We keep losing panel-builder orders because we can't offer a four-pole switch disconnector fuse: three fused phases plus a neutral that switches with them but has a solid link. It goes in closed indoor cabinets, switching motors and feeders. Rate it 690 V, 125 A, AC-23A, 80 kA with fuses and 12 kV impulse, to IEC 60947-3. Most go into 400 V boards, so ship it with 100 A links. It must take blade fuses of sizes 000 and 00. Cables arrive with M6 lugs, and the feed may come from either end. A fuse has to be dead at both ends when the switch is off, and out of reach whenever it's on.

People work it from the cabinet door through our 6 mm square shaft and 65 mm handle: a quarter turn clockwise for on, and 45 degrees back past off for a test position. No more than 140 N at the handle, and a slow or timid hand mustn't make the contacts close or open slowly. If contacts weld, the handle mustn't get to off. I want 10,000 operations. It should clip on a 35 mm hat rail or screw to a panel with M5. Keep it within 235 mm wide, 160 high and 145 deep, and under 2.6 kg with fuses, because it hangs on that rail.

We expect 30,000 a year, and it has to cost us less than 40 euros to build, without the fuses. We're a moulding and stamping shop and we assemble by hand. There's no welding or riveting line, and no money for a different set of housing tools for each pole.

---

**What the switch has to survive**

The contacts carry 125 A, interrupt motor current and isolate both ends of each fuse. The hand may push 140 N × 65 mm = 9.1 Nm. The hard mechanical case is the end of each throw, when fast-moving parts must stop.

**1. Fuse in front of the switch, mechanism at the side**

Putting fuse and switch one above the other needs a 78.5 mm link, 41 mm of moving contact and two 25 mm lugs. That is 170 mm before any walls, against 160. So the switch lies behind, in a body 60 mm deep, and the fuse stands in front.

A mechanism in front of the fuses also fails. Their grip lugs end 121 mm from the mounting face, which leaves 24 mm. The spring seats (15.4 mm) and the hub's cup (8.7 mm) would fill that, and block the fuses. The mechanism becomes a fifth module beside the poles.

The width is 4 × 35 + 51 + 2 × 10.5 = 212 mm. A 35 mm pitch leaves a 32.6 mm fuse bay.

**2. Four equal poles**

One set of pole tools serves all four poles, neutral included; only the link differs. Terminals, fuse contacts and clips are each one pattern, turned over for the other end. This follows from the tooling limit and the 40 euros.

Each pole is a shell and a lid in BMC, a thermoset that does not melt under the arc. Walls are 2 mm to save weight, and the floor is 4.2 mm under the rotor's stops.

**3. Breaking both ends of the fuse**

With a feed from either side, both ends must open. A single break at each end would need the full 12 kV clearance, about 14 mm, in one gap, and a flexible lead or a live pivot for 125 A. A rotating bridge needs neither.

Each rotor carries two pairs of copper knives, in planes 15 mm apart. Each pair bridges two fixed tongues. The tongue tips stand 14 mm from the axis and an open knife's edge 5 mm, so each gap is 9 mm, with two in series at each fuse end.

A knife pair has 2 × 2 × 8.9 = 35.6 mm² at its notch, or 3.5 A/mm². The terminal's neck is tighter: about 9.5 × 3 = 28 mm², or 4.4 A/mm². Two 1.5 mm steel plates at each gap split the arc, 32 in all.

**4. Taking the hand out of the contact speed**

A direct drive would close as slowly as the hand moves. Instead the hub pushes a lever with two cranks, which compress two springs up to dead centre and are then thrown on.

- Spring rate: 79,000 × 2.2⁴ / (8 × 12.8³ × 6.4) = 17 N/mm.
- Compression runs from 3.5 to 15.5 mm, so the force runs from about 60 to 270 N.
- Peak lever torque: 2 × 205 N × 10.8 mm = 4.4 Nm.

The lever swings 130° with dead centre at 72°. A mitre gear pair turns the motion through the right angle between handle and rotors. Its pinion has 40° of lost motion, and the rotors turn 90°. The knives cannot reach the tongues before about 49° of rotor travel. The lever is then at 89°, already 17° past dead centre.

The hub's dogs have about 46° of play, so the lever can run ahead of a slow hand. The same play lets the hub turn back alone to Test. With welded contacts the lever stops when the lost motion is used up, and the hub stops about half way.

**5. Using the 3 mm between modules**

Toothed couplings join the rotors to one another and to the pinion, so no through-shaft has to be threaded in. Each coupling's disc is 2.6 mm thick and 1.3 mm eccentric. It swings a flat lock 4.8°, which moves a bolt about 5 mm into the fuse cover's hasp.

Each pole has its own clear polycarbonate cover, so one fuse can be changed with the others covered. It swings down 100° after its two ears are squeezed.

**6. Holding on to the cabinet**

The mechanism housing has a 35.2 mm recess for the rail, with a fixed hook above and a sprung acetal latch below that moves 3.5 mm. End brackets carry four slotted feet for M5 screws, at 202 × 110 mm; three screws are supplied.

**Making it at 30,000 a year**

- Pole halves: BMC pressed in heated moulds, with draft on the walls and slides for the T-slots.
- Mechanism halves, brackets, keys, bay walls, rotors, couplings, locks, saddle, hub and dial: injection moulded PA6-GF30 V0. No arc burns in the mechanism, so it does not need BMC. The rotors do stand beside the arcs; how they last is part of the breaking test.
- Covers, hood and terminal shrouds: moulded clear PC V0. Covers and hood have openings in the face so that hooks and stirrups draw.
- Lever, pinion and spring seats: zinc die castings. Teeth, pins and bores come from the tool instead of from machining.
- Terminals, fuse contacts, knives and clips: stamped copper, silver plated except the terminals, whose contact tongues still need it. The neutral link is sawn from bar.
- Arc plates, spring guides and clip nuts: blanked steel, zinc plated. The collar is turned.
- Clip and contact springs: bent from stainless strip. The other springs are coiled from wire; the main springs' is silicon-chromium, and they are shot-peened after coiling.
- Pointer and rail latch: moulded in PA6 and acetal. Label card and rubber rail pad are die cut.
- Bought: fuse links and fasteners.

**Assembly by hand**

1. Clip the knives in pairs with their springs and set two packs in each rotor.
2. Screw the fuse clips to their contacts and add the clip springs.
3. Load each pole shell with conductors, arc plates and rotor; close it with two screws and fit the terminal bolts.
4. Load the mechanism shell with greased pinion, saddle, sprung lever and hub, then the latch and rail pad; close it with four screws.
5. Stack bracket, return spring, poles, couplings, locks, mechanism and second bracket, all at OFF. Press in twelve barbed H keys.
6. Plug in the links. Press on the bay walls with their covers.
7. Snap on the hood; fit dial, pointer, collar and set screw.
8. Snap on the eight terminal shrouds, which come off again for wiring.

Nothing is welded or riveted.

**Check against the brief**

- Size: met, at 212 × 158 × 128 mm over terminal shrouds and cover ears, against 235 × 160 × 145 mm.
- Mass: met as supplied, at 2.4 kg against 2.6 kg, with three 125 g fuses; the parts still to be added must stay under 0.2 kg. Size 00 fuses are heavier and draw on the same 0.2 kg, so their mass must be added up too.
- Rail, M5 panel screws, M6 lugs, 6 mm shaft, quarter turn and 45° Test: met, by a 35.2 mm recess, 5.6 mm foot slots, M6 bolts, a 6.15 mm square bore and hub stops 90° and 45° either side of off.
- Fuses 000 and 00: they fit, but the fuse standard is missed: the jaws rest an estimated 5.3 mm apart, not 3 to 5 mm. They must be set to rest within 5 mm, which makes a fuse harder to pull; grip is then to be tested, and whether the copper still springs back within 5 mm after a 6 mm blade.
- Fuse dead at both ends when off: met, with either feed, by two 9 mm gaps in series at each end.
- Fuse out of reach when on: missed in one case. A closed cover is locked in ON, but an open cover does not stop someone turning the handle to ON. Any open cover must block the hub's way to ON, even against three times the estimated working force, as in the test for welded contacts: 3 × 94 N × 65 mm = 18 Nm. This adds parts and cost.
- Handle force: to be tested. The worst point is on opening, where 3.2 Nm from the springs meets an estimated 2.9 Nm of contact drag: 6.1 Nm, or 94 N.
- Contact speed independent of the hand: to be tested. At the ON stop the springs still give 3.2 Nm, little more than the highest drag estimate, so the contacts must stay greased. The return springs of the rotors and the hub, and gear friction, take a share of the springs' 3.2 Nm, and have yet to be put into that sum.
- Handle kept from off by welded contacts: right by geometry; to be tested under force.
- 690 V, 125 A, AC-23A, 80 kA and 12 kV: to be tested, with the heating measured in a closed cabinet. Inside, the shortest air path is estimated at 14.5 mm, close to the 14 mm needed. Outside, the neutral's lugs would stand only about 12 mm from tightened panel screws if they were bare; round the rear edge of their shrouds it is about 16 mm. The supplied links are 100 A, 500 V types, right for 400 V boards; a 690 V circuit needs 690 V links.
- 10,000 operations: likely missed. The main springs peak near 1,040 MPa, where plain spring wire has almost no fatigue margin. So they are of shot-peened silicon-chromium wire, still to be tested over 20,000 strokes, two to each operation. The blow at the end of a throw is estimated at 85 MPa in the stop posts and 110 to 135 MPa at the rotor forks, up to 210 MPa in their sharp corners. That is near or above the breaking strength of BMC and of moist PA6-GF30. A buffer must soften the blow at the rotors themselves, which can run on ahead of a slowed lever, and the forks need rounded corners, with the stresses worked out again before the test; the buffer must still let the contacts close and open fully.
- Cost: not costed; parts, bought-in work and assembly must be added up against the 40 euros before release. Equal poles, repeated stampings, cast gears and only twelve housing screws serve it.

The feed's lugs stay live while a fuse is changed, so all eight lugs have shrouds, at the cost of another mould. A shroud comes over the wired lug from the front and is pushed 4 mm toward the pole, where two beads snap into the pole's sides. It covers the front, the sides and the end, but for a 16 mm notch for the cable. That notch is open toward the panel, so a finger could still get in behind the cable. Each shroud needs a rear plate to close it there. The barrels of the cable lugs reach past the shrouds and must be sleeved.

One smaller trade-off remains. The set screw has only about 2 mm of thread in the collar's wall. It must be shown to stand the tightening torque, or the wall made thicker.

The model that follows does not yet have the block for open covers, the softened blow, the rounded fork corners, the closer fuse jaws, the silvered terminal tongues or the shrouds' rear plates. We can't release the switch until all six are in it and tested, and the main springs and shrouds are tested too.

design.py (build123d, millimetres) builds the pieces and their assembly, and ends with product, the parts list, where each made piece names the folder of its shop programs. Its other words: bodies: what moves as one, the first standing still; joins: how the copies of a body hold; joints: a tree, each at 0 in the pose drawn; after: joints that move first; holds_by: the pair that keeps a setting, or hand, or load; stops: copies that meet at the end of a range; loops: pins that close a linkage; couples: gears, screws, belts and cables; followers: pushed along until they touch; springs: their two ends; order: each copy with the way it comes from, and how far; show: about six seconds of the product at work; stands: false if it is held, hung or bolted down; mounted: what a wall, door or bench holds; comes_out: pulls right out; pushed: stays until it is moved on; limbs: a latch, tab or flap that bends as part of its piece; yearly: how many are made in a year; spec: the ratings, loads, sizes and flows of such a product; tools: tool points with their payload. Part 1 of 2:

FILE: design.py
"""Four-pole switch-disconnector-fuse, 690 V 125 A, for blade fuses of size 000 and 00, standing at OFF.

x runs along the stack (neutral pole at 0, mechanism last), y from the mounting face to the front.
"""
from functools import cache
from math import acos, atan2, cos, degrees, hypot, pi, radians, sin, sqrt, tan

from build123d import *


# Stack of modules
POLES, PITCH, GAP, MECH = 4, 35, 3, 51
HALF, DEPTH, WALL, DRAFT = 47.5, 60, 2, 0.6
FACE = (PITCH - GAP) / 2
SEAM, AXIS_Y = 3, 32
JOINTS = [k * PITCH for k in range(POLES + 1)] + [POLES * PITCH + MECH]
RAIL, FLOOR, HOOK_Y, HOOK_Z, LEDGE_Y, GROOVE = 35.2, 4.5, 3.2, 16, 3.1, 6.5  # DIN foot for the hat rail IEC 60715 TH 35
KEY_Z, KEY_L, KEY_H, KEY_WEB, KEY_HEAD, KEY_DEEP = 41, 10, 5, 1.8, 2, 16
KEY_BARB, WALL_BARB, BARB_Z, BARB_W = 26, 50, 27, 6  # barbs of the keys and bay walls
SCREW_SEAT, POLE_SCREWS = 7.5, [(35.5, 38), (35.5, -38)]

# Terminals and contacts
BAR, LUG_Y, LUG_TIP, LUG_BASE, BOLT_Z, BOLT_HOLE, WASHER = 3, 23, 72.5, 19.5, 58, 6.6, 1.5
STATION, TONGUE_R, TONGUE_W, CLOSED = 7.5, 14, 11, 45  # two planes of contacts, tongues at 45 degrees
KNIFE_L, KNIFE_W, KNIFE_T, KNIFE_BEVEL, PIP_D, PIP_X, PIP_H = 41, 10, 2, 1.1, 2, 7.5, 1.4
SPREAD = BAR / 2 - 0.04
BOW_T, BOW_W = 0.6, 8  # contact spring
JOURNAL, SLOT, ROTOR_TURN, BARRIER_R, ARM_R, ARM_W = 22, 10.4, 90, 21.3, 19, 16
CROSS_W, CROSS_L = BOW_W + 0.6, 16.6  # across and over the teeth of a coupling
ARC_T, ARC_R, ARC_ROOT, ARC_BACK, ARC_PITCH = 1.5, 15, 21.5, 24.2, 4.4
CLIP_Z, CLIP_W, CLIP_T, STRAP_T, STRAP_W = 34.25, 12, 1.5, 0.8, 6  # NH00 base: clips 56.5 apart inside
BLADE_T, BLADE_H, BLADE_L, BLADE_EDGE, BLADE_Y = 6, 15, 78.5, 1.5, 76  # NH00 blades, IEC 60269-2
PAD_Y, CLIP_HOLE, LOCK_WASHER = DEPTH + 2 * BAR, 4.3, 0.5
SHROUD_TIP, SHROUD_Y, SHROUD_SNAP = 79, (9, 50), (33, 43)  # terminal shrouds, and the pockets that hold them

# Fuse bays and covers
WEB, COVER_W, COVER_T, FRONT, CROWN, CROWN_Z = 2.4, 32.2, 1.8, 125, 2, 32
PIVOT_Y, PIVOT_Z, PIVOT_D, SKIRT_Y, FLANGE_Y, COVER_OPEN = 120, 42, 4, 117, 114, 100
CAM_D, THROW, LOCK_Y, LOCK_R, LOCK_TIP, LOCK_Z = 32, 1.3, 55, 64, 115.5, (29.5, 34)  # the cover lock's bolt stands beyond the end of a size 00 fuse
EJECTOR_D, EJECTOR_DEEP = 9.5, 0.1

# Mechanism; its x counts from the hub
HUB_X, MECH_SEAM, NOSE = JOINTS[POLES] + 22, 4.5, 109
MECH_STEPS = [(DEPTH, -20.5, 27.5), (83, -16.5, 23.5), (NOSE, -9.5, 15)]
MECH_SCREWS = [(y, z) for y in (32, 93) for z in (38, -38)]
TURN, TEST, SQUARE = 90, 45, 6.15  # the hub takes a 6 mm square shaft
# The lever swings further than the handle: past dead centre it flies ahead, into the play that its dogs have for Test
SWING, DEAD = 130, 72  # dead centre comes with the handle 73 degrees from OFF on closing, and 26 on opening
LOST = SWING - ROTOR_TURN
MODULE, TEETH, GEAR_FACE, GEAR_R, GEAR_BACK, BACKLASH = 2.75, 10, 7, 14.6, 15, 0.25  # mitre gears
CRANK, CRANK_W, ANCHOR, CRANK_Y, TOGGLE_Y = 14, 7.2, 41, AXIS_Y + GEAR_BACK, 56.7
GUIDE_T, SHOULDER, SEAT_T, SEAT_D, WEB_T = 2, 4.2, 4, 15.4, 2.8
LEVER_D, BOSS_D, BOSS_END, CUP_D, CUP_Y, JAW = 14.2, 17, 78.2, 22, 72, (180 - TEST) / 2
WING_L, WING_W, WING_T, WING_ANGLE = 34, 6, 4, 90 + (TURN - TEST) / 2  # the hub's stop wings
PINION_D, SPIGOT_D, CLAW_D, CLAW_L, CLAW = 22.5, 8, 19, 5, 90
SADDLE_W, SADDLE_L, SADDLE_X, TENON_T, TENON_Z = 12, 50, (3.8, 7.3), 3, (13, 19)
COIL_R, COIL_WIRE, COIL_PITCH, COIL_LEG, PEG_D = 10, 1.2, 1.25, 13, 3
PEG_ANGLE = degrees(acos((COIL_R - (COIL_WIRE + PEG_D) / 2) / CRANK))  # from the root of a return spring's leg to its peg
PEG_SPAN = 270 + DEAD - WING_ANGLE
COIL_TURNS = 4 + (PEG_SPAN - 2 * PEG_ANGLE) / 360
COIL_H = COIL_TURNS * COIL_PITCH
COIL_Y, REST_R, REST_W, REST_SPREAD = CUP_Y - COIL_H - 1, 11, 2.4, 22  # the hub's return spring, and the lever's ribs that it rests on
SHAFT_D, COLLAR_D, COLLAR_BORE, COLLAR_EDGE, COLLAR_Y, SET_Y = 12.6, 17, 12.7, 0.5, 116.6, 120.5
DIAL_W, DIAL_H, DIAL_Y, HOOD_Y, CARD_T = 23, 28, 111.5, 114.5, 0.5
LATCH_W, TAB_W, LATCH_TRAVEL, LATCH_SPRING_Y, SHELF_Z, HEEL_Z = 16, 8.5, 3.5, 14.2, -24.6, -31
PAD_FLOOR, PAD_T = FLOOR + 0.9, 1.5
FOOT_Y, FOOT_X, FOOT_Z, FOOT_TOP = FLOOR - 5.5, 5.5, 55, 60.5

BACK = [(0, -HALF), (0, -37), (GROOVE, -35), (GROOVE, -23), (LEDGE_Y, -22.5), (LEDGE_Y, -RAIL / 2), (FLOOR, -RAIL / 2), (FLOOR, RAIL / 2), (HOOK_Y, RAIL / 2),
        (HOOK_Y, HOOK_Z + 0.5), (HOOK_Y - 0.5, HOOK_Z), (0.8, HOOK_Z), (0.8, 21), (GROOVE, 22, 4), (GROOVE, 35), (0, 35), (0, HALF)]
ROOM = [(WALL, WALL - HALF), (WALL, -38.5), (GROOVE + WALL, -36.5), (GROOVE + WALL, -21.5), (GROOVE, -19.5), (GROOVE, 19.5), (GROOVE + WALL, 21.5),
        (GROOVE + WALL, 37), (WALL, 37), (WALL, HALF - WALL)]
BOTH = (1, -1)
ADD, CUT, KEEP = Mode.ADD, Mode.SUBTRACT, Mode.INTERSECT


def polar(r, angle):
    return r * cos(radians(angle)), r * sin(radians(angle))


def at_x(x):
    return Plane.YZ.offset(x)


def at_y(y):
    """A sketch plane in x and z; its normal points to the rear."""
    return Plane.XZ.offset(-y)


def at_z(z):
    return Plane.XY.offset(z)


def outline(points, mode=ADD):
    """Sketches a polygon; a third number rounds that corner."""
    face = Face(Wire.make_polygon([p[:2] for p in points]))
    for x, y, *radius in points:
        if radius:
            face = face.fillet_2d(radius[0], [face.vertices().sort_by_distance((x, y, 0))[0]])
    add(face, mode=mode)


def field(x0, x1, y0, y1, *radius, mode=ADD):
    """Sketches a rectangle between limits."""
    outline([(x, y, *radius) for x, y in ((x0, y0), (x1, y0), (x1, y1), (x0, y1))], mode)


def wedges(start, end, mode=ADD):
    """Sketches two opposite wedges between two angles, outside the middle."""
    for a in (0, 180):
        outline([polar(2, a + start), polar(30, a + start), polar(30, a + end), polar(2, a + end)], mode)


def pull(part, depth, mode=ADD, angle=DRAFT):
    """Extrudes the last sketch, narrowing by the mould's draft."""
    plane = part.pending_face_planes[0]
    neutral = plane if depth > 0 else plane.reverse()
    for prism in extrude(amount=depth, mode=Mode.PRIVATE, clean=False).solids():
        sides = [f for f in prism.faces() if abs(f.normal_at().dot(plane.z_dir)) < 0.5]
        add(prism.draft(sides, neutral, angle), mode=mode)


def block(plane, x0, x1, y0, y1, depth):
    """A drafted rib, tongue or pocket."""
    with BuildPart() as part:
        with BuildSketch(plane):
            field(x0, x1, y0, y1)
        pull(part, depth)
    return part.part


def pegs(plane, places, d, depth, angle=DRAFT):
    """Drafted bosses, pegs or cored holes."""
    with BuildPart() as part:
        with BuildSketch(plane):
            with Locations(*places):
                Circle(d / 2)
        pull(part, depth, angle=angle)
    return part.part


def bent(points, thickness, radius, width):
    """A strip bent along a centre line, with that inside radius."""
    with BuildPart() as part:
        with BuildSketch():
            line = centre_line(points, radius + thickness / 2)
            for side in (Side.LEFT, Side.RIGHT):
                add(Face(line.offset_2d(thickness / 2, side=side)))
        extrude(amount=width / 2, both=True)
    return part.part


def centre_line(points, radius):
    with BuildLine() as line:
        FilletPolyline(*points, radius=radius)
    return line.wire()


# Housings: each module is a shell (side -1) and a lid (side 1), split across x


@cache
def keys(y, depth, places=(KEY_Z, -KEY_Z), over=0):
    """The H section that ties two modules together, tapered as a wedge."""
    with BuildPart() as part:
        with BuildSketch(at_y(y)):
            with Locations(*[(0, z) for z in places]):
                Rectangle(KEY_L - KEY_HEAD, KEY_WEB + over)
                with GridLocations(KEY_L - KEY_HEAD, 1, 2, 1):
                    Rectangle(KEY_HEAD + over, KEY_H + over)
        pull(part, -depth)
    return part.part


def key_slots(x, front):
    return keys(DEPTH, -KEY_DEEP - 0.5).moved(Pos(x, 0, 0)) if front else keys(FOOT_Y, KEY_DEEP + 1.5).moved(Pos(x, 0, 0))


def barb(root, face, width):
    """A tongue in the gap between two modules; its barb drops into the side of one."""
    on, side = 1 if face > root else -1, GAP / 2
    with BuildPart() as part:
        with BuildSketch():
            outline([(0, root), (side - 0.2, root), (side - 0.2, face), (side + 0.5, face), (side + 0.5, face + on * 0.4), (side - 0.3, face + on * 2.2), (0, face + on * 2.2)])
        extrude(amount=width / 2, both=True)
    return part.part


def barb_pockets(x, depth):
    rooms = (KEY_BARB - 0.2, KEY_BARB + 2.5, KEY_Z, KEY_H), (WALL_BARB - 2.5, WALL_BARB + 0.2, BARB_Z, BARB_W)
    return [block(at_x(x), y0, y1, s * z - width / 2 - 0.3, s * z + width / 2 + 0.3, depth) for y0, y1, z, width in rooms for s in BOTH]


def module_body(seam, steps, side):
    with BuildPart() as part:
        for front, *ends in steps:
            with BuildSketch(at_x(seam)):
                outline([*BACK, (front, HALF), (front, -HALF)])
            pull(part, ends[side > 0] - seam)
    return part.part


def module_half(body, seam, steps, side, screws):
    """Hollows a body and gives it its T-slots and screw bosses."""
    face = steps[0][1 + (side > 0)]
    with BuildPart() as part:
        add(body)
        with BuildSketch(at_x(seam)):
            outline([*ROOM, (DEPTH - WALL, HALF - WALL), (DEPTH - WALL, WALL - HALF)])
            for s in BOTH:  # corners that hold the T-slots
                field(0, KEY_DEEP + 2, s * 36.99, s * HALF, mode=CUT)
                field(DEPTH - KEY_DEEP - 2, DEPTH, s * 36.99, s * HALF, mode=CUT)
        pull(part, face - side * WALL - seam, CUT)
        for k, (front, *ends) in enumerate(steps):
            with BuildSketch(at_x(seam)):
                outline([*ROOM, (front - WALL, HALF - WALL), (front - WALL, WALL - HALF)])
            pull(part, ends[side > 0] - side * (WALL if k else 5.2) - seam, CUT)
        for y, z in screws:
            wall = next(ends[side > 0] for front, *ends in steps if y < front)
            add(pegs(at_x(wall - side), [(y, z)], 9.4 if side > 0 else 7, seam - wall + side))
            add(pegs(at_x(seam), [(y, z)], 3.4 if side > 0 else 2.65, wall - side * 1.8 - seam), mode=CUT)
            if side > 0:
                add(pegs(at_x(wall), [(y, z)], 6.4, seam + SCREW_SEAT - wall), mode=CUT)
        for front in (False, True):
            add(key_slots(face + side * GAP / 2, front), mode=CUT)
    return part.part


POLE_STEPS = [(DEPTH, -FACE, FACE)]
LAP, LIP = 4, [(GROOVE, 19.5), (GROOVE + WALL, 21.5), (GROOVE + WALL, 43.5)]
POST_W, STOP_APEX = 12.8, ARM_W / sqrt(2) - 0.1
BED_T, BED_R, FLARE = 4.2, 27.2, 2.3  # the thick floor under the rotor's stops, and their flared feet


@cache
def pole_body(side):
    with BuildPart() as part:
        add(module_body(SEAM, POLE_STEPS, side))
        if side < 0:
            add(barb_pockets(-FACE, 0.7), mode=CUT)
        for z in (CLIP_Z - 5.05, CLIP_Z + 5.05):  # ribs under the fuse contact
            add(block(at_x(SEAM), DEPTH - 1, PAD_Y - BAR, side * z - 1.1, side * z + 1.1, side * 7 - SEAM))
        for s in BOTH:
            add(block(at_x(side * FACE), *SHROUD_SNAP, s * (HALF - 3), s * (HALF - 1.4), -side * 0.7), mode=CUT)  # pockets for the terminal shrouds' beads
    return part.part


def pole_half(side):
    floor, bed = side * (FACE - WALL / 2), side * (FACE - BED_T)
    with BuildPart() as part:
        add(module_half(pole_body(side), SEAM, POLE_STEPS, side, POLE_SCREWS))
        # Two wedges stop the rotor's arms in OFF and in ON; the posts behind them close the barrier's rim
        stops, back = (90, ARC_BACK + 1.7) if side > 0 else (0, AXIS_Y - FLOOR - 1)
        for x, flare, end, depth, angle in ((floor, 0, back, -side * SEAM - floor, DRAFT), (bed, FLARE, BED_R - 0.2, -side * (FLARE + 0.2), 45)):
            apex, half = STOP_APEX - flare * sqrt(2), POST_W / 2 + flare
            with BuildSketch(at_x(x)):
                with Locations((AXIS_Y, 0)), PolarLocations(0, 2, stops):
                    flank = [(apex + 2 + flare / 2, 2 + flare / 2), (apex + half, half), (end, half)]
                    outline([(r, -w) for r, w in flank] + flank[::-1])
            pull(part, depth, angle=angle)
        add(pegs(at_x(-side * SEAM), [(AXIS_Y, 0)], 2 * BARRIER_R + 1, side * (SEAM + 1.2)), mode=CUT)
        add(pegs(at_x(0), [Vector(AXIS_Y, 0) + polar(s * 18.5, stops) for s in BOTH], 5, side * (FACE - WALL)), mode=CUT)
        # The arc plates stand free between slots in the thick floor and in the other half's post
        with BuildSketch(at_x(floor)), Locations((AXIS_Y, 0)):
            RegularPolygon(BED_R, 8, major_radius=False, rotation=22.5)
        pull(part, bed - floor)
        for turn, x, depth, start in ((stops + 90, bed, BED_T - WALL, ARC_R - 0.1), (stops, -side * SEAM, SEAM - 1.2, BARRIER_R)):
            with BuildSketch(at_x(x)):
                with Locations((AXIS_Y, 0)), PolarLocations(0, 2, turn), GridLocations(1, ARC_PITCH, 1, 2):
                    field(start, ARC_BACK + 0.2, -ARC_T / 2 - 0.1, ARC_T / 2 + 0.1)
            pull(part, side * depth, CUT)
        # Behind each terminal a lip laps the seam, and runs on as a baffle over the vent
        for rear, start, depth, angle in ((-1, 5.3, floor - SEAM, -DRAFT), (0.15, 7.2, -side * LAP, DRAFT)):
            with BuildSketch(at_x(SEAM)):
                line = [(GROOVE, start), *LIP]
                outline([(y + rear, side * z) for y, z in line] + [(y + 1.7, side * (z - 0.6)) for y, z in line[::-1]])
            pull(part, depth, angle=angle)
        add(key_slots(side * PITCH / 2, False), mode=CUT)
        add(pegs(at_x(side * STATION), [(AXIS_Y, 0)], JOURNAL + 3.9, side * (FACE - WALL - STATION)), mode=CUT)  # the rotor's bearing
        add(pegs(at_x(side * FACE), [(AXIS_Y, 0)], JOURNAL + 0.4, -side * (WALL + 0.1)), mode=CUT)
        # Posts and a pocket that trap the conductors
        for s in BOTH:
            for y, station in ((14, s), (51.5, -s)):
                add(pegs(at_x(floor), [(y, s * 25)], 5, station * STATION + side * (BAR / 2 + 0.1) - floor))
        add(block(at_x(floor), LUG_Y - 2.2, LUG_Y + BAR + 2.2, -side * 27, -side * (HALF - 1), SEAM - floor))
        add(block(at_x(SEAM), LUG_Y - 0.17, LUG_Y + BAR + 0.17, -side * 28.8, -side * (HALF - WALL + 0.05), side * 12.2 - SEAM), mode=CUT)
        for s in BOTH:
            add(block(at_x(SEAM), LUG_Y - 0.15, LUG_Y + BAR + 0.15, s * (HALF - 3), s * (HALF + 1), side * (LUG_BASE / 2 + 0.15) - SEAM), mode=CUT)
            add(block(at_x(SEAM), -1, WALL + 1, s * KEY_Z - 1, s * KEY_Z + 1, side * LUG_BASE / 2 - SEAM), mode=CUT)  # arc vent
        # One fuse contact leaves by a slot, and a tongue closes the other half's slot
        add(block(at_x(SEAM), DEPTH - WALL - 1, DEPTH + 1, -side * CLIP_Z - 6.17, -side * CLIP_Z + 6.17, side * (STATION + BAR / 2 + 0.1) - SEAM), mode=CUT)
        add(block(at_x(SEAM), DEPTH - WALL, DEPTH, side * CLIP_Z - 6, side * CLIP_Z + 6, -side * (STATION - BAR / 2 - 0.1) - SEAM))
        if side > 0:
            add(block(at_x(SEAM), FLOOR, FLOOR + WALL, -4.6, 4.6, -2.7))  # step in the seam
            add(block(at_x(floor), LUG_Y + BAR + 2.2, LUG_Y + BAR + 5.2, ARC_BACK + 1, POLE_SCREWS[0][1], 0.2 - SEAM - floor))  # screens the terminal from the other plane's arc
            add(pegs(at_x(FACE), [(LOCK_Y, 0)], 4.8, GAP - 0.2))  # the cover lock's pivot
        else:
            add(block(at_x(SEAM), FLOOR - 1, FLOOR + WALL + 0.1, -4.75, 4.75, -2.8), mode=CUT)
    return part.part


def make_pole_shell():
    return pole_half(-1)


def make_pole_lid():
    return pole_half(1)


REAR_WEB, FRONT_WEB, HUB_WEB = TOGGLE_Y - SEAT_D / 2 - 0.3 - WEB_T, TOGGLE_Y + SEAT_D / 2 + 0.3, CUP_Y + WING_T + 0.25
BLISTER_Z = 26


@cache
def mech_body(side):
    face = MECH_STEPS[0][1 + (side > 0)]
    with BuildPart() as part:
        add(module_body(MECH_SEAM, MECH_STEPS, side))
        add(barb_pockets(face, -side * 0.7), mode=CUT)
        add(block(at_x(face), FLOOR - 1, FLOOR + 0.5, 12.5, HOOK_Z - 0.2, -side * 4), mode=CUT)  # shallow step at each end of the rail's floor
        if side < 0:  # blister over the springs and the hub's wings
            add(block(at_x(face + 4.5), DEPTH - 1, HUB_WEB + WEB_T, -BLISTER_Z - WALL, BLISTER_Z + WALL, -4.5))
    return part.part


def arm_stop(floor, tip, y0, y1, angle, swing, width):
    """A wedge on a side wall; a double arm of that width lands on one flank at each end of its swing."""
    half = 90 - swing / 2
    with BuildPart() as part:
        with BuildSketch(at_y(y1 + 1)):
            with Locations(polar(width / 2 / sin(radians(half)), angle)):
                outline([(0, 0), polar(30, angle - half), polar(30, angle + half)])
        extrude(amount=y1 - y0 + 2)
        add(block(at_x(floor), y0, y1, -20, 20, tip - floor), mode=KEEP)
    return part.part


def mech_half(side):
    floor, seam, inner = MECH_STEPS[0][1 + (side > 0)] - side, at_x(MECH_SEAM), HALF - WALL / 2
    with BuildPart() as webs:
        # Webs carry the spring seats and the hub, and keep the springs and their guides on the crank pins
        add([block(at_x(floor), y, y + WEB_T, s * 18.5, s * inner, MECH_SEAM - floor) for y in (REAR_WEB, FRONT_WEB) for s in BOTH])
        add(block(at_x(floor), HUB_WEB, HUB_WEB + WEB_T, -inner, inner, MECH_SEAM - floor))
        # Each half stops one crank of the lever and one wing of the hub, so that no bearing is loaded
        add(arm_stop(floor, side * (REST_R + 0.4), CRANK_Y + 3.5, CRANK_Y + 8, 90 - side * 90 + SWING / 2 - DEAD, SWING, CRANK_W - 0.1))
        add(arm_stop(floor, side * 13, CUP_Y - 0.8, CUP_Y + 3.2, 90 - side * 90, TURN + TEST, WING_W))
        add(mech_body(side), mode=KEEP)
    with BuildPart() as part:
        add(module_half(mech_body(side), MECH_SEAM, MECH_STEPS, side, MECH_SCREWS))
        if side < 0:
            add(block(at_x(floor + 5.2), DEPTH - 4, HUB_WEB + 0.5, -BLISTER_Z, BLISTER_Z, -4.2), mode=CUT)
            add(block(at_x(floor + 1.2), TOGGLE_Y - 5, TOGGLE_Y + 5, -15, -1, -0.9), mode=CUT)  # room for the lower main spring at OFF
            for s in BOTH:  # cradles for the gear saddle
                add(block(at_x(floor), AXIS_Y - SADDLE_W / 2 - 2.5, AXIS_Y + SADDLE_W / 2 + 2.5, s * (SADDLE_L / 2 - 3), s * SADDLE_L / 2, 3 - SADDLE_X[1] - floor))
            add(block(at_x(3 - SADDLE_X[1]), AXIS_Y - SADDLE_W / 2 - 0.15, AXIS_Y + SADDLE_W / 2 + 0.15, -SADDLE_L / 2 - 1, SADDLE_L / 2 + 1, -3), mode=CUT)
        else:  # the lever's middle bearing, with two tenons for the gear saddle
            edge = 0.05 - SADDLE_X[0]
            add(block(at_x(floor), AXIS_Y - 2.1, AXIS_Y + 2.1, 3.5 - SADDLE_L / 2, SADDLE_L / 2 - 3.5, edge - floor))
            add([block(at_x(edge), AXIS_Y - TENON_T / 2, AXIS_Y + TENON_T / 2, s * TENON_Z[0], s * TENON_Z[1], -3.3) for s in BOTH])
            add(block(at_x(edge), AXIS_Y - 3, AXIS_Y + 3, -LEVER_D / 2, LEVER_D / 2, -edge), mode=CUT)
            with Locations(at_y(AXIS_Y)):
                Cylinder(LEVER_D / 2 - 0.05, 6, mode=CUT)
        add(webs.part)
        add(key_slots(floor + side * (1 + GAP / 2), True), mode=CUT)
        # The seam steps to the middle of each bearing
        bearings = [(FLOOR, WALL, 0, 12.3), (NOSE - WALL, WALL, 0, SHAFT_D + 0.7), (HUB_WEB + 0.25, WEB_T - 0.5, 0, CUP_D + 0.2)]
        bearings += [(y + 0.25, WEB_T - 0.5, s * ANCHOR, 4.2) for y in (REAR_WEB, FRONT_WEB) for s in BOTH]
        for y, thick, z, d in bearings:
            half = d / 2 + 2.2
            if side > 0:
                add(block(seam, y, y + thick, z - half + 0.1, z + half - 0.1, -MECH_SEAM))
            else:
                add(block(seam, y - 0.4, y + thick + 0.4, z - half, z + half, -MECH_SEAM), mode=CUT)
            with Locations(at_y(y + thick / 2)), Locations((0, z)):
                Cylinder(d / 2, thick + 0.8, mode=CUT)
        if side < 0:
            add(pegs(at_x(floor - 1), [(AXIS_Y, 0)], PINION_D + 0.3, WALL + 0.1), mode=CUT)
        # Ways for the rail latch, its spring and the rail pad
        reach = side * (LATCH_W / 2 + 0.2)
        with BuildSketch(seam):
            outline([(-1, -17), (HOOK_Y + 0.15, -17), (HOOK_Y + 0.15, -18.9), (5.2, -18.9), (GROOVE - 0.1, -20.5), (GROOVE + 0.1, -42.5), (-1, -42.5)])
        pull(part, reach, CUT)
        add(block(seam, -1, GROOVE + 0.5, -HALF - 1, -41, side * (TAB_W / 2 + 0.2)), mode=CUT)
        add(block(seam, GROOVE - 1, GROOVE + WALL + 1, HEEL_Z - LATCH_TRAVEL - 0.05, SHELF_Z + 2.05, side * 4.2), mode=CUT)
        add(block(seam, FLOOR - 1, PAD_FLOOR, 9.9, 15.5, side * (LATCH_W / 2 + 0.1)), mode=CUT)
        with Locations((MECH_SEAM, LATCH_SPRING_Y, WALL - HALF)):
            Cylinder(2.5, 1.6, mode=CUT)
        for y0, y1, half in ((6.5, 9.5, 6), (36.5, 43, 2.8)):  # windows in the underside
            add(block(seam, y0, y1, -HALF - 1, 3 - HALF, side * half), mode=CUT)
        for s in BOTH:
            add(block(seam, NOSE - WALL - 1, NOSE + 1, s * 40.4, s * 43, -8.8 if side < 0 else 5.8), mode=CUT)  # for the hood's hooks
            for y in (51, 58) if side < 0 else ():
                add(block(seam, y, y + 2, s * (HALF - 3), s * (HALF + 1), -3), mode=CUT)
    return part.part


def make_mechanism_shell():
    return mech_half(-1)


def make_mechanism_lid():
    return mech_half(1)


@cache
def bracket_body():
    """End bracket with two feet; x counts outward from the joint."""
    back = [(GROOVE + 1.5, -36), (GROOVE + 1.5, -22), (FLOOR, -21), (FLOOR, 21), (GROOVE + 1.5, 22), (GROOVE + 1.5, 36)]
    with BuildPart() as part:
        with BuildSketch(at_x(0.5)):
            outline([(FOOT_Y, -HALF), (FOOT_Y, -37.5), *back, (FOOT_Y, 37.5), (FOOT_Y, HALF), (DEPTH, HALF), (DEPTH, -HALF)])
        pull(part, 7)
        with BuildSketch(at_x(0.5)):
            outline([*back, (81, 36, 4), (81, -36, 4)])
        pull(part, 10)
        with BuildSketch(Plane.XY):
            outline([(6.5, 82), (11.5, 82), (11.5, 77)])
        extrude(amount=HALF, both=True, mode=CUT)
        with BuildSketch(at_x(0.5)):
            for s in BOTH:
                outline([(FOOT_Y, s * 37.5), (FOOT_Y, s * FOOT_TOP), (10.5, s * FOOT_TOP), (10.5, s * 37.5)])
        pull(part, 10)
        fillet(part.faces().sort_by(Axis.X)[-6:].edges().filter_by(lambda e: abs(e.center().Z) > FOOT_TOP - 1 and e.center().X > 10.4), 2)
    return part.part


@cache
def foot_cores():
    """The screw slot and the lightening pocket in each foot."""
    with BuildPart() as part:
        with BuildSketch(at_y(FOOT_Y)):
            with Locations((FOOT_X, FOOT_Z), (FOOT_X, -FOOT_Z)):
                SlotOverall(6.6, 5.6, rotation=90)
        pull(part, -12)
        with BuildSketch(at_y(FOOT_Y)):
            for s in BOTH:
                outline([(x, s * z) for x, z in ((2, 44.8), (6.3, 44.8), (6.3, 39.2), (9, 39.2), (9, 46.4), (2, 46.4))])
        pull(part, -7.5)
    return part.part


def make_end_bracket():
    floor = 10.5 - WALL
    with BuildPart() as part:
        add(bracket_body())
        with BuildSketch(at_x(0.5)):
            outline([(10, -34), (10, -20), (GROOVE, -19), (GROOVE, 19), (10, 20), (10, 34), (76.5, 34, 2), (76.5, -34, 2)])
        pull(part, floor - 0.5, CUT)
        add(block(at_x(0.5), KEY_DEEP + 2, DEPTH - KEY_DEEP - 2, WALL - HALF, HALF - WALL, 5), mode=CUT)
        add(block(at_x(0.5), DEPTH, 83, -38, 38, 0.9), mode=CUT)  # room for the end wall
        add(pegs(at_x(floor), [(AXIS_Y + CRANK, 0)], PEG_D + 0.02, -2.4))  # anchor of the rotors' spring
        with BuildSketch(at_x(floor - 0.1)):  # windows for auxiliary blocks
            with Locations((AXIS_Y + 10, 0)), GridLocations(20, 24, 3, 2):
                Rectangle(4.5, 3.5)
            with Locations((AXIS_Y, 0)):
                with GridLocations(1, 48, 1, 2):
                    Rectangle(3.5, 5)
                for apart in (36, 60):
                    with GridLocations(1, apart, 1, 2):
                        Rectangle(2, 1.6)
            for z0, z1 in ((-33, -17), (-7, 7), (17, 33)):
                field(69.4, 70.6, z0, z1)
        extrude(amount=WALL + 0.2, mode=CUT)
        with BuildSketch(at_x(10.5)):  # knock-out on the rotors' axis
            with Locations((AXIS_Y, 0)):
                Circle(9.5)
                Circle(8.5, mode=CUT)
                with GridLocations(11, 1, 2, 1):
                    Rectangle(3, 6)
        extrude(amount=-0.7, mode=CUT)
        for z in (12, -12):
            add(block(at_x(10.5), 77.8, 82, z - 2.2, z + 2.2, -4), mode=CUT)
        add([key_slots(0, False), key_slots(0, True), foot_cores()], mode=CUT)
    return part.part


def make_key():
    with BuildPart() as part:
        add([keys(0, KEY_DEEP + 0.3, (0,), 0.06), barb(KEY_DEEP / 2, KEY_BARB, KEY_H)])
    return part.part


def make_rail_latch():
    nose = [(HOOK_Y, -HOOK_Z), (2.7, -HOOK_Z), (-0.8, -19.5, 1), (-0.8, -21.2, 1), (3.7, -21.2), (3.7, -33.5), (0, -35.5, 1), (0, -38.8, 1), (2, -38.8), (2, -37),
            (GROOVE - 0.15, -35), (GROOVE - 0.15, -20.9), (5, -19.1), (HOOK_Y, -19.1)]
    with BuildPart() as part:
        for s in BOTH:
            with BuildSketch(Plane.YZ):
                outline(nose)
                field(GROOVE + WALL + 0.2, GROOVE + WALL + 2.6, HEEL_Z, SHELF_Z + 2)  # wings behind the wall
            pull(part, s * LATCH_W / 2)
            with BuildSketch(Plane.YZ):
                field(6, LATCH_SPRING_Y + 2.5, SHELF_Z, SHELF_Z + 2)
                field(6, 9, HEEL_Z, HEEL_Z + 2)
            pull(part, s * 4)
            with BuildSketch(Plane.YZ):  # pull tab; a screwdriver goes through the window in the underside and behind its lip
                outline([(0.3, -38), (0.3, 0.2 - HALF), (5.5, 0.2 - HALF), (5.5, WALL - HALF), (2, WALL - HALF, 0.5), (2, -38)])
            pull(part, s * TAB_W / 2)
        with Locations((0, LATCH_SPRING_Y, SHELF_Z - 4)):
            Cylinder(1.4, 9)
    return part.part


def make_rail_pad():
    with BuildPart() as part:
        with BuildSketch():
            RectangleRounded(LATCH_W, 5.2, 0.5)
        extrude(amount=PAD_T)
    return part.part


# Inside a pole


def make_rotor():
    """Two forks at right angles, each for a pack of knives on a stop arm, with a barrier between them."""
    pack = BAR / 2 + KNIFE_T
    with BuildPart() as part:
        with BuildSketch(Plane.YZ):
            Circle(BARRIER_R)
        extrude(amount=0.8, both=True)
        for s in BOTH:
            with BuildSketch(Plane.YZ):
                Circle(ARM_R)
                Rectangle(2 * BARRIER_R, ARM_W, rotation=90 - s * CLOSED, mode=KEEP)
            pull(part, s * (STATION - pack - 0.35))
            add(pegs(Plane.YZ, [(0, 0)], JOURNAL + 3, s * (FACE - WALL - 0.2)))
            add(pegs(at_x(s * (FACE - 3)), [(0, 0)], JOURNAL, s * 3))
            with BuildSketch(at_x(s * FACE)):
                Rectangle(JOURNAL + 6, SLOT + 0.1, rotation=90 - s * CLOSED)
            pull(part, s * (STATION - pack - 0.15 - FACE), CUT)
            with BuildSketch(at_x(s * FACE)):  # cross slot for the contact spring and the coupling's teeth
                Rectangle(CROSS_W + 0.1, CROSS_L + 0.2, rotation=90 - s * CLOSED)
                Rectangle(JOURNAL - 2, SLOT + 0.1, rotation=90 - s * CLOSED)  # cores the fork's floor
            pull(part, s * (WALL - FACE), CUT)
            with BuildSketch(at_x(s * WALL)), Locations(Rot(Z=90 - s * CLOSED)):  # rib for the knives' notch
                field(-1.35, 1.35, KNIFE_W / 2 - 1, CROSS_L / 2 + 1)
            pull(part, s * (STATION + pack + BOW_T - WALL))
    return part.part


DOG = FACE - STATION - BAR / 2 - KNIFE_T - 0.15 + 0.2


def coupling(sides):
    """A disc with two dogs and two teeth crosswise on a face; its rim is the eccentric that works a cover lock."""
    half = GAP / 2 - 0.2
    with BuildPart() as part:
        with BuildSketch(Plane.YZ):
            with Locations(polar(THROW, ROTOR_TURN / 2)):
                Circle(CAM_D / 2)
        extrude(amount=half, both=True)
        for s in sides:
            with BuildSketch(at_x(s * half)):
                Circle(JOURNAL / 2)
                with Locations(Rot(Z=90 + s * CLOSED)):
                    Rectangle(JOURNAL + 1, SLOT, mode=KEEP)
                    Rectangle(14, SLOT + 1, mode=CUT)
            pull(part, s * DOG)
            with BuildSketch(at_x(s * half)), Locations(Rot(Z=90 + s * CLOSED)):  # the teeth drive the fork's prongs edgewise, and end short of the contact spring
                Rectangle(CROSS_W, CROSS_L)
                Rectangle(JOURNAL, SLOT, mode=CUT)
            pull(part, s * (DOG - BOW_T - 0.2))
    return part.part


def make_coupling():
    return coupling(BOTH)


def make_drive_coupling():
    """Its double claw goes into the pinion; its disc keeps the pinion clear of the live knives."""
    with BuildPart() as part:
        add(coupling([-1]))
        with BuildSketch(at_x(GAP / 2 - 0.2)):
            Circle(CLAW_D / 2)
            wedges(CLAW / 2, 180 - CLAW / 2, CUT)
            Circle(SPIGOT_D / 2)
        pull(part, CLAW_L, angle=1)
        add(pegs(at_x(GAP / 2 - 0.2 + CLAW_L), [(y, 0) for y in (-6, 0, 6)], 2.5, -CLAW_L), mode=CUT)
    return part.part


def make_end_coupling():
    """Carries the spring that keeps the rotors on their OFF stop."""
    half, arbor = GAP / 2 - 0.2, 2 * COIL_R - COIL_WIRE - 0.6
    with BuildPart() as part:
        add(coupling([1]))
        with BuildSketch(Plane.YZ):
            with Locations(Rot(Z=PEG_SPAN)):
                SlotCenterPoint((CRANK - 3, 0), (CRANK, 0), 5)
        extrude(amount=half, both=True)
        add(pegs(at_x(-half), [(0, 0)], arbor, -7))
        add(pegs(at_x(-half - 7), [(0, 0)], arbor - 2 * WALL, 7), mode=CUT)
        add(pegs(at_x(-half), [polar(CRANK, PEG_SPAN)], PEG_D + 0.02, -2.4))
    return part.part


KNIFE = [(-KNIFE_L / 2, -KNIFE_W / 2, 2), (KNIFE_L / 2, -KNIFE_W / 2, 2), (KNIFE_L / 2, KNIFE_W / 2, 2), (1.5, KNIFE_W / 2), (1.5, KNIFE_W / 2 - 1.1),
         (-1.5, KNIFE_W / 2 - 1.1), (-1.5, KNIFE_W / 2), (-KNIFE_L / 2, KNIFE_W / 2, 2)]
BEVEL_ANGLE, BEVEL_FROM = 18, 12


def make_knife():
    """Silvered, and wiped with contact grease."""
    with BuildPart() as part:
        with BuildSketch():
            outline(KNIFE)
        extrude(amount=KNIFE_T)
        with BuildSketch(at_x(BEVEL_FROM), at_x(-KNIFE_L)):  # lead-in for the tongue at each end
            for s in BOTH:
                outline([(s * KNIFE_W / 2, KNIFE_T - KNIFE_BEVEL), (s * KNIFE_W / 2, KNIFE_T), (s * (KNIFE_W / 2 - KNIFE_BEVEL / tan(radians(BEVEL_ANGLE))), KNIFE_T)])
        extrude(amount=KNIFE_L - BEVEL_FROM, mode=CUT)
        for z, mode in ((KNIFE_T, ADD), (0, CUT)):  # embossed pips keep a pair apart
            with Locations((PIP_X, 0, z + PIP_H / 2), (-PIP_X, 0, z + PIP_H / 2)):
                Cone(PIP_D / 2 + PIP_H, PIP_D / 2, PIP_H, mode=mode)
    return part.part


def bow(inside, thickness, leg):
    """Centre line of a U spring, from the outside of its back."""
    x = (inside + thickness) / 2
    return [(-x, leg), (-x, thickness / 2), (x, thickness / 2), (x, leg)]


BOW = bow(2 * (SPREAD + KNIFE_T) - 0.06, BOW_T, 5 * BOW_T + KNIFE_W / 2 + 1.5)
STRAP = bow(BLADE_T + 2 * CLIP_T - 0.4, STRAP_T, 5 * STRAP_T + 7)
STRAP_Y, STRAP_Z = BLADE_Y + BLADE_H / 2 - 0.3, BLADE_L / 2 + 2.1  # its back is the blade's end stop


def make_contact_spring():
    return bent(BOW, BOW_T, 4 * BOW_T, BOW_W)


def make_clip_spring():
    return bent(STRAP, STRAP_T, 4 * STRAP_T, STRAP_W)


JAW_X = (BLADE_T + CLIP_T) / 2 - 0.03
CLIP_HALF = [(7, CLIP_T / 2), (JAW_X, 13), (JAW_X, 21.5), (JAW_X + 1.4, BLADE_Y + BLADE_H - PAD_Y - 0.3)]
CLIP_NOTCH = CLIP_Z + CLIP_W / 2 - STRAP_Z + 5 * STRAP_T
CLIP = [(-x, y) for x, y in CLIP_HALF[::-1]] + CLIP_HALF


def make_fuse_clip():
    with BuildPart() as part:
        add(bent(CLIP, CLIP_T, CLIP_T, CLIP_W))
        with Locations(Plane.XZ):
            Cylinder(CLIP_HOLE / 2, 2 * CLIP_T + 1, mode=CUT)
        with Locations((0, STRAP_Y - PAD_Y, CLIP_W / 2)):  # notches that keep the spring in place
            Box(20, STRAP_W + 0.2, 2 * CLIP_NOTCH, mode=CUT)
    return part.part


NUT_W, NUT_L, NUT_T = 8, 11, 4


def make_clip_nut():
    """Lies in the clip's foot, whose legs keep it from turning."""
    with BuildPart() as part:
        with BuildSketch():
            RectangleRounded(NUT_W, NUT_L, 2)
            Circle(4 / 2, mode=CUT)  # M4
        extrude(amount=NUT_T)
    return part.part


def tongue(way):
    """The two corners of a fixed contact's tip (y, z), toward the front (1) or the rear (-1)."""
    r, w = TONGUE_R / sqrt(2), TONGUE_W / 2 / sqrt(2)
    return (AXIS_Y + way * (r - w), r + w, 2), (AXIS_Y + way * (r + w), r - w, 2)


def along(corner, y):
    return y, corner[1] + abs(y - corner[0]), 2


BEND_X, TERMINAL_BEND = STATION - 1.5 * BAR, (29, 42.5)
LUG_HALF = [(LUG_BASE / 2, 54, 0.5), (6, 54, 0.5), (6, LUG_TIP - 2, 0.5), (7.3, LUG_TIP - 2, 0.5), (7.3, LUG_TIP)]
LUG = [(BEND_X, TERMINAL_BEND[0]), (BEND_X, TERMINAL_BEND[1]), (BEND_X - 1.5, TERMINAL_BEND[1], 1), (BEND_X - 1.5, HALF - WALL + 0.1, 1), (LUG_BASE / 2, HALF - WALL + 0.1, 0.5),
       *LUG_HALF, *[(-x, *rest) for x, *rest in LUG_HALF[::-1]], (-LUG_BASE / 2, HALF - WALL - 0.15), (-12, HALF - WALL - 0.15, 0.5), (-12, TERMINAL_BEND[0], 1)]
TERMINAL_TONGUE = [(LUG_Y - BAR, TERMINAL_BEND[1]), (15, TERMINAL_BEND[1], 1.5), (10.5, 34, 2), (10.5, 25, 2), (12.5, 18, 2), along(tongue(-1)[1], 12.5), *tongue(-1)[::-1], (LUG_Y - BAR, 26, 2)]
CONTACT_BEND = (CLIP_Z - CLIP_W / 2, CLIP_Z + CLIP_W / 2)
CONTACT_TONGUE = [(DEPTH, CONTACT_BEND[1]), (51, CONTACT_BEND[1], 2), (45, 34, 2), along(tongue(1)[0], 45), *tongue(1), along(tongue(1)[1], DEPTH - WALL - 0.2),
                  (DEPTH - WALL - 0.2, CONTACT_BEND[0]), (DEPTH, CONTACT_BEND[0])]
PAD_END = 7


def bar_bend(x, y, way, heights):
    """The quarter bend of a conductor about (x, y)."""
    with BuildPart() as part:
        with BuildSketch(at_z(heights[0])):
            with Locations((x, y)):
                Circle(2 * BAR)
                Circle(BAR, mode=CUT)
                field(0, way * 2 * BAR, 0, 2 * BAR, mode=KEEP)
        extrude(amount=heights[1] - heights[0])
    return part.part


def make_terminal():
    with BuildPart() as part:
        with BuildSketch(at_y(LUG_Y)):
            outline(LUG)
            with Locations((0, BOLT_Z)):
                Circle(BOLT_HOLE / 2, mode=CUT)
        extrude(amount=-BAR)
        add(bar_bend(BEND_X, LUG_Y - BAR, 1, TERMINAL_BEND))
        with BuildSketch(at_x(STATION - BAR / 2)):
            outline(TERMINAL_TONGUE)
        extrude(amount=BAR)
    return part.part


def make_terminal_shroud():
    """Comes over the wired lug from the front, then snaps inward onto the pole's sides."""
    (rear, front), edge = SHROUD_Y, SHROUD_SNAP[1] - 0.3
    with BuildPart() as part:
        for half, low, high, depth, mode in ((17.4, 43.9, SHROUD_TIP, front - rear, ADD), (16.38, 43, SHROUD_TIP - 1.4, front - rear - 1.4, CUT)):
            with BuildSketch(at_y(rear)):
                field(-half, half, low, high)
            pull(part, -depth, mode, 0.5)
        with BuildSketch(Plane.YZ):  # only the side walls lap the pole
            field(edge, front + 1, 40, HALF + 0.12)
        extrude(amount=PITCH, both=True, mode=CUT)
        with BuildSketch(at_z(SHROUD_TIP + 1)):  # notch for the cable
            outline([(-8.5, 0), (8.5, 0), (8, 42, 6), (-8, 42, 6)])
        extrude(amount=-5, mode=CUT)
        with BuildSketch(at_y(edge)):  # beads
            for side in BOTH:
                outline([(side * 16.6, 44.3), (side * 15.6, 45.2), (side * 15.6, 45.7), (side * 16.6, 46.2)])
        extrude(amount=edge - SHROUD_SNAP[0] - 0.3)
    return part.part


def make_fuse_contact():
    with BuildPart() as part:
        with BuildSketch(at_x(-STATION - BAR / 2)):
            outline(CONTACT_TONGUE)
        extrude(amount=BAR)
        add(bar_bend(-BEND_X, DEPTH, -1, CONTACT_BEND))
        with BuildSketch(at_y(PAD_Y)):
            field(-BEND_X, PAD_END, *CONTACT_BEND)
            with Locations((0, CLIP_Z)):
                Circle(CLIP_HOLE / 2, mode=CUT)
        extrude(amount=BAR)
    return part.part


ARC_OUT, ARC_NOTCH = FACE - WALL - 0.1, BAR / 2 + KNIFE_T + 0.75
ARC_PLATE = [(ARC_OUT, ARC_BACK, 0.5), (1.3, ARC_BACK, 0.5), (1.3, ARM_R + 0.5, 0.7), (STATION - ARC_NOTCH, ARM_R + 0.5, 0.7),
             (STATION - ARC_NOTCH, ARC_ROOT, 0.7), (STATION + ARC_NOTCH, ARC_ROOT, 0.7), (STATION + ARC_NOTCH, ARC_R, 0.7), (ARC_OUT, ARC_R, 0.7)]


def make_arc_plate():
    with BuildPart() as part:
        with BuildSketch():
            outline(ARC_PLATE)
        extrude(amount=ARC_T / 2, both=True)
    return part.part


EYE_D, EYE_Y = 5, 2


def make_neutral_link():
    with BuildPart() as part:
        with BuildSketch():
            RectangleRounded(BLADE_T, BLADE_H, BLADE_EDGE)
        extrude(amount=BLADE_L / 2, both=True)
        with Locations(Plane.YZ), Locations((EYE_Y, 0)):  # eye for a pulling hook
            Cylinder(EYE_D / 2, 2 * BLADE_T, mode=CUT)
    return part.part


LOCK_TILT = degrees(atan2(polar(THROW, ROTOR_TURN / 2)[1], LOCK_Y - AXIS_Y - polar(THROW, ROTOR_TURN / 2)[0]))


def lock_reach(z, r=LOCK_R):
    """Bolt and hasp meet on an arc about the lock's pivot, so that a pull on the cover cannot turn the lock."""
    return sqrt(r * r - z * z)


def make_cover_lock():
    """A fork on the coupling's eccentric; at ON its bolt stands in the cover's hasp."""
    fork, x, end, (low, high) = CAM_D / 2 + 0.15, 0.1 - GAP / 2, LOCK_TIP - LOCK_Y, LOCK_Z
    arm = [(0, 5.5), (end - 8.5, high, 3), (end, high), (end, low - 3, 1.5), (0, -5.5)]
    with BuildPart() as part:
        with BuildSketch(at_x(x)), Locations(Rot(Z=-LOCK_TILT)):
            outline([(-27, fork), (-27, fork + 3.5, 1), (-7.5, fork + 3.5, 4), (3.6, 7, 1), (3.6, -7, 1), (-7.5, -fork - 3.5, 4), (-27, -fork - 3.5, 1), (-27, -fork),
                     (-5.4, -fork, 12), (-5.4, fork, 12)])
        extrude(amount=GAP - 0.3)
        with BuildSketch(at_x(x)):
            outline(arm)
        extrude(amount=GAP / 2 - 0.25)
        with BuildSketch(at_x(x)):  # thicker where it stands clear of the pole
            outline(arm)
            field(-1, DEPTH - LOCK_Y + 1, -12, 12, mode=CUT)
        extrude(amount=-0.75)
        with BuildSketch(at_x(x - 0.75)):
            outline([(lock_reach(low), low, 0.5), (end, low), (end, high), (lock_reach(high), high, 0.5)])
        pull(part, -3)
        with Locations(Plane.YZ):
            Cylinder(2.5, 2 * GAP, mode=CUT)
    return part.part


# Fuse bays and covers
SLOT_Z = PIVOT_Z + PIVOT_D / 2 + 0.1


@cache
def bay_slots(sides):
    with BuildPart() as part:
        with BuildSketch(at_y(FLANGE_Y + 1)):
            for side in sides:
                for s in BOTH:
                    field(side * (WEB / 2 + 0.05), side * 5.6, s * SLOT_Z, s * (HALF + 1))
        pull(part, FLANGE_Y + 1 - 92)
    return part.part


def bay_wall(sides, front=FRONT - 1.2):
    """A partition with half a roof and floor toward each bay; its two feet tie the modules' fronts."""
    crown = [(front - 3.2, HALF, 3), (front, CROWN_Z - 8, 80), (front, 8 - CROWN_Z, 80), (front - 3.2, -HALF, 3)] if sides else [(front, HALF, 3), (front, -HALF, 3)]
    with BuildPart() as part:
        with BuildSketch(Plane.YZ):
            outline([(DEPTH, -HALF), (DEPTH, HALF), *crown])
        extrude(amount=WEB / 2, both=True)
        add(keys(DEPTH + 1, -0.5 - KEY_DEEP, over=0.08))
        with Locations((0, 0, BARB_Z), (0, 0, -BARB_Z)):
            add(barb(DEPTH, WALL_BARB, BARB_W), rotation=(0, 0 if sides else 180, 0))
        for side in BOTH:
            for s in BOTH:
                add(block(Plane.YZ, DEPTH, DEPTH + WALL, s * (KEY_Z - 3), s * (HALF - 1), side * (KEY_L / 2 + 0.3)))
        for side in sides:
            for s in BOTH:
                with BuildSketch(Plane.YZ):
                    outline([(y, s * z) for y, z in ((DEPTH, HALF), (106, HALF), (FLANGE_Y, HALF - 1.5), (FLANGE_Y, SLOT_Z + 0.1), (106, HALF - WALL), (DEPTH, HALF - WALL))])
                pull(part, side * (PITCH / 2 - 0.08))
                add(block(at_x(side * PITCH / 2), 95, FRONT, s * (HALF - 5), s * (HALF + 1), -side * 2), mode=CUT)  # vent
            for z, length in ((-PIVOT_Z, 5.5), (PIVOT_Z, 2.7)):  # the cover's pivot, and the peg that it shuts on
                add(pegs(Plane.YZ, [(PIVOT_Y, z)], PIVOT_D, side * length))
        if sides:
            for s in BOTH:  # skirts reach down between the modules, beside the fuses' live end plates
                add(block(Plane.YZ, WALL_BARB + 3, DEPTH + 1, s * 15.5, s * 36.8, WEB / 2))
            add(bay_slots(sides), mode=CUT)
            with Locations(Plane.YZ), Locations((PIVOT_Y - 1.2, 0)):
                Cylinder(1.5, WEB, mode=CUT)  # the cover's catch
        if -1 in sides:
            with BuildSketch(at_x(-WEB / 2)):  # room for the cover lock, open to the rear so that the wall slides over it
                outline([(DEPTH - 1, -5), (LOCK_TIP + 1.5, 25.5), (LOCK_TIP + 1.5, 39.6), (100, 39.6), (DEPTH - 1, LOCK_Z[1] + 1)])
            pull(part, WEB / 2, CUT)
    return part.part


def make_bay_wall():
    return bay_wall((-1, 1))


def make_outer_bay_wall():
    return bay_wall((1,))


def make_inner_bay_wall():
    return bay_wall((-1,))


def make_side_wall():
    return bay_wall((), 103.5)


# Pieces that face the front are drawn as seen from there: x to the right, y up, z the depth
SLOT_X, WINDOW_X, STIRRUP_Y = 12.4, 13, SKIRT_Y - 1
HASP_X, HASP_Y, THROAT = (-14.35, -12.1), (123, 99.5), (LOCK_Z[1] + 0.5, LOCK_Z[1] + 5.4)
RAIL_X, RAIL_ROOT, CATCH_X, SQUEEZE = 15.55, 19, (PITCH - WEB) / 2 + 0.8, 3.4  # the cover's catches


@cache
def cover_body():
    with BuildPart() as part:
        with BuildSketch(at_z(PIVOT_Y)):
            RectangleRounded(COVER_W, 2 * HALF, 1)
        pull(part, FRONT - PIVOT_Y)
        with BuildSketch(Plane.YZ):
            for s in BOTH:  # the face falls toward a finger lip at each end
                outline([(s * CROWN_Z, FRONT), (s * (HALF - 2.5), FRONT - CROWN + 0.3), (s * (HALF - 2.2), FRONT - 1), (s * (HALF + 1), FRONT - 1), (s * (HALF + 1), FRONT)])
        extrude(amount=COVER_W, both=True, mode=CUT)
        for s in BOTH:
            add(block(at_z(FRONT - 0.5), s * 10.5, s * (COVER_W / 2 - 0.1), -2, 2, 2.8))  # ears
    return part.part

@cache
def cover_windows():
    """Openings in the face over the stirrups, and round the catches."""
    with BuildPart() as part:
        with BuildSketch(at_z(FRONT + 0.5)):
            for s in BOTH:
                with GridLocations(2 * WINDOW_X, 1, 2, 1):
                    field(-1.55, 1.55, s * (PIVOT_Z - 3), s * (PIVOT_Z + 2.3))
        pull(part, PIVOT_Y - PIVOT_D / 2 - 0.12 - FRONT - 0.5)
        for s in BOTH:  # slits free the rail that carries the catch, so that its ear can be squeezed in
            add(block(at_z(FRONT + 2.5), s * (SLOT_X + 0.75), s * (COVER_W / 2 - 1.55), -3.8, 3.8, -4.4))
            add(block(at_z(FRONT + 2.5), s * (SLOT_X + 1.5), s * PITCH / 2, 2.3, 3.3, SKIRT_Y - FRONT - 3))
    return part.part


def make_fuse_cover():
    inner, under = COVER_W / 2 - 1.5, FRONT - COVER_T
    with BuildPart() as hollow:
        with BuildSketch(Plane.YZ):
            outline([(-HALF - 1, PIVOT_Y), (-HALF - 1, under - CROWN), (-HALF, under - CROWN), (-CROWN_Z, under), (CROWN_Z, under), (HALF, under - CROWN), (HALF + 1, under - CROWN), (HALF + 1, PIVOT_Y)])
        extrude(amount=COVER_W, both=True)
        add(block(at_z(PIVOT_Y), -inner, inner, -HALF - 2, HALF + 2, FRONT - PIVOT_Y), mode=KEEP)
    with BuildPart() as marks:  # of the ejectors
        with GridLocations(10.6, 78, 2, 2):
            Cylinder(EJECTOR_D / 2, 2 * FRONT)
        add(hollow.part.moved(Pos(0, 0, EJECTOR_DEEP)), mode=KEEP)
    with BuildPart() as hasp:  # hangs from a stirrup, in the slot of the bay's roof
        with BuildSketch(Plane.YZ):
            foot = [(y, LOCK_Y + lock_reach(y, LOCK_R - 0.3)) for y in THROAT]
            outline([(THROAT[0], FRONT), (THROAT[0], STIRRUP_Y), (THROAT[1], STIRRUP_Y), *foot[::-1], (THROAT[0], HASP_Y[1], 1), (PIVOT_Z, HASP_Y[1], 3), (HALF, 105), (HALF, FRONT)])
        extrude(amount=-COVER_W)
        add(block(at_z(HASP_Y[0]), *HASP_X, THROAT[0] - 0.5, PIVOT_Z + 4.5, HASP_Y[1] - HASP_Y[0]), mode=KEEP)
    with BuildPart() as part:
        add(cover_body())
        add([hollow.part, marks.part], mode=CUT)
        add(hasp.part)
        for side in BOTH:
            add(block(at_z(PIVOT_Y), side * inner, side * COVER_W / 2, 1.8 - HALF, HALF - 1.8, SKIRT_Y - PIVOT_Y))
            add(block(at_z(under + 0.2), side * 10.5, side * (SLOT_X + 0.6), -2.3, 2.3, SKIRT_Y - under - 0.2))  # stops the squeezed catch
            add(block(at_z(under + 0.2), side * (SLOT_X + 1.5), side * (inner + 0.5), -RAIL_ROOT - 3, -4, SKIRT_Y - under - 0.2))  # stiffens the catch's rail
            add(block(at_z(under + 0.2), side * 9.1, side * 10.7, -CROWN_Z - 1, CROWN_Z + 1, PIVOT_Y - under - 0.2))  # rib
            for s in BOTH:
                add(block(at_z(under - 0.6), side * (WINDOW_X - 0.85), side * (inner + 0.3), s * (PIVOT_Z - 4.6), s * (PIVOT_Z + 4.6), SKIRT_Y - under - 0.4))
            with BuildSketch(Plane.XZ):  # catch, with a ramp for closing
                outline([(side * x, z) for x, z in ((inner + 1, PIVOT_Y), (CATCH_X, PIVOT_Y), (CATCH_X, PIVOT_Y - 0.5), (inner + 1, SKIRT_Y + 0.2))])
            extrude(amount=0.8, both=True)
        add(cover_windows(), mode=CUT)
        with BuildSketch(at_x(inner - 0.2), at_x(-COVER_W / 2 - 1)):  # notches for the pivots
            with GridLocations(2 * PIVOT_Z, 1, 2, 1), Locations((0, PIVOT_Y - 2)):
                SlotCenterToCenter(4, PIVOT_D + 0.25, rotation=90)
        extrude(amount=COVER_W / 2 + 1.2 - inner, mode=CUT)
        with BuildSketch(at_z(under - 0.1)):  # vents and holes for test probes
            with GridLocations(2 * SLOT_X, 23, 2, 2):
                RectangleRounded(2.8, 17, 0.8)
            for x in (SLOT_X, SLOT_X - 5):
                with GridLocations(2 * x, 48.5, 2, 2):
                    RectangleRounded(2.6, 5.4, 0.8)
            with GridLocations(1, 46, 1, 2):
                Circle(2)
        extrude(amount=COVER_T + 0.2, mode=CUT)
        with BuildSketch(at_z(FRONT)):  # polished window
            RectangleRounded(18, 32, 2)
        extrude(amount=-0.2, mode=CUT)
    return part.part


CARD_Y, HOOD_EDGE = (-39.5, -24.5), 87
HOOD_X, HOOK_X = (HUB_X - JOINTS[-1] + WEB / 2 + 0.2, HUB_X - JOINTS[POLES] - WEB / 2 - 0.2), -3
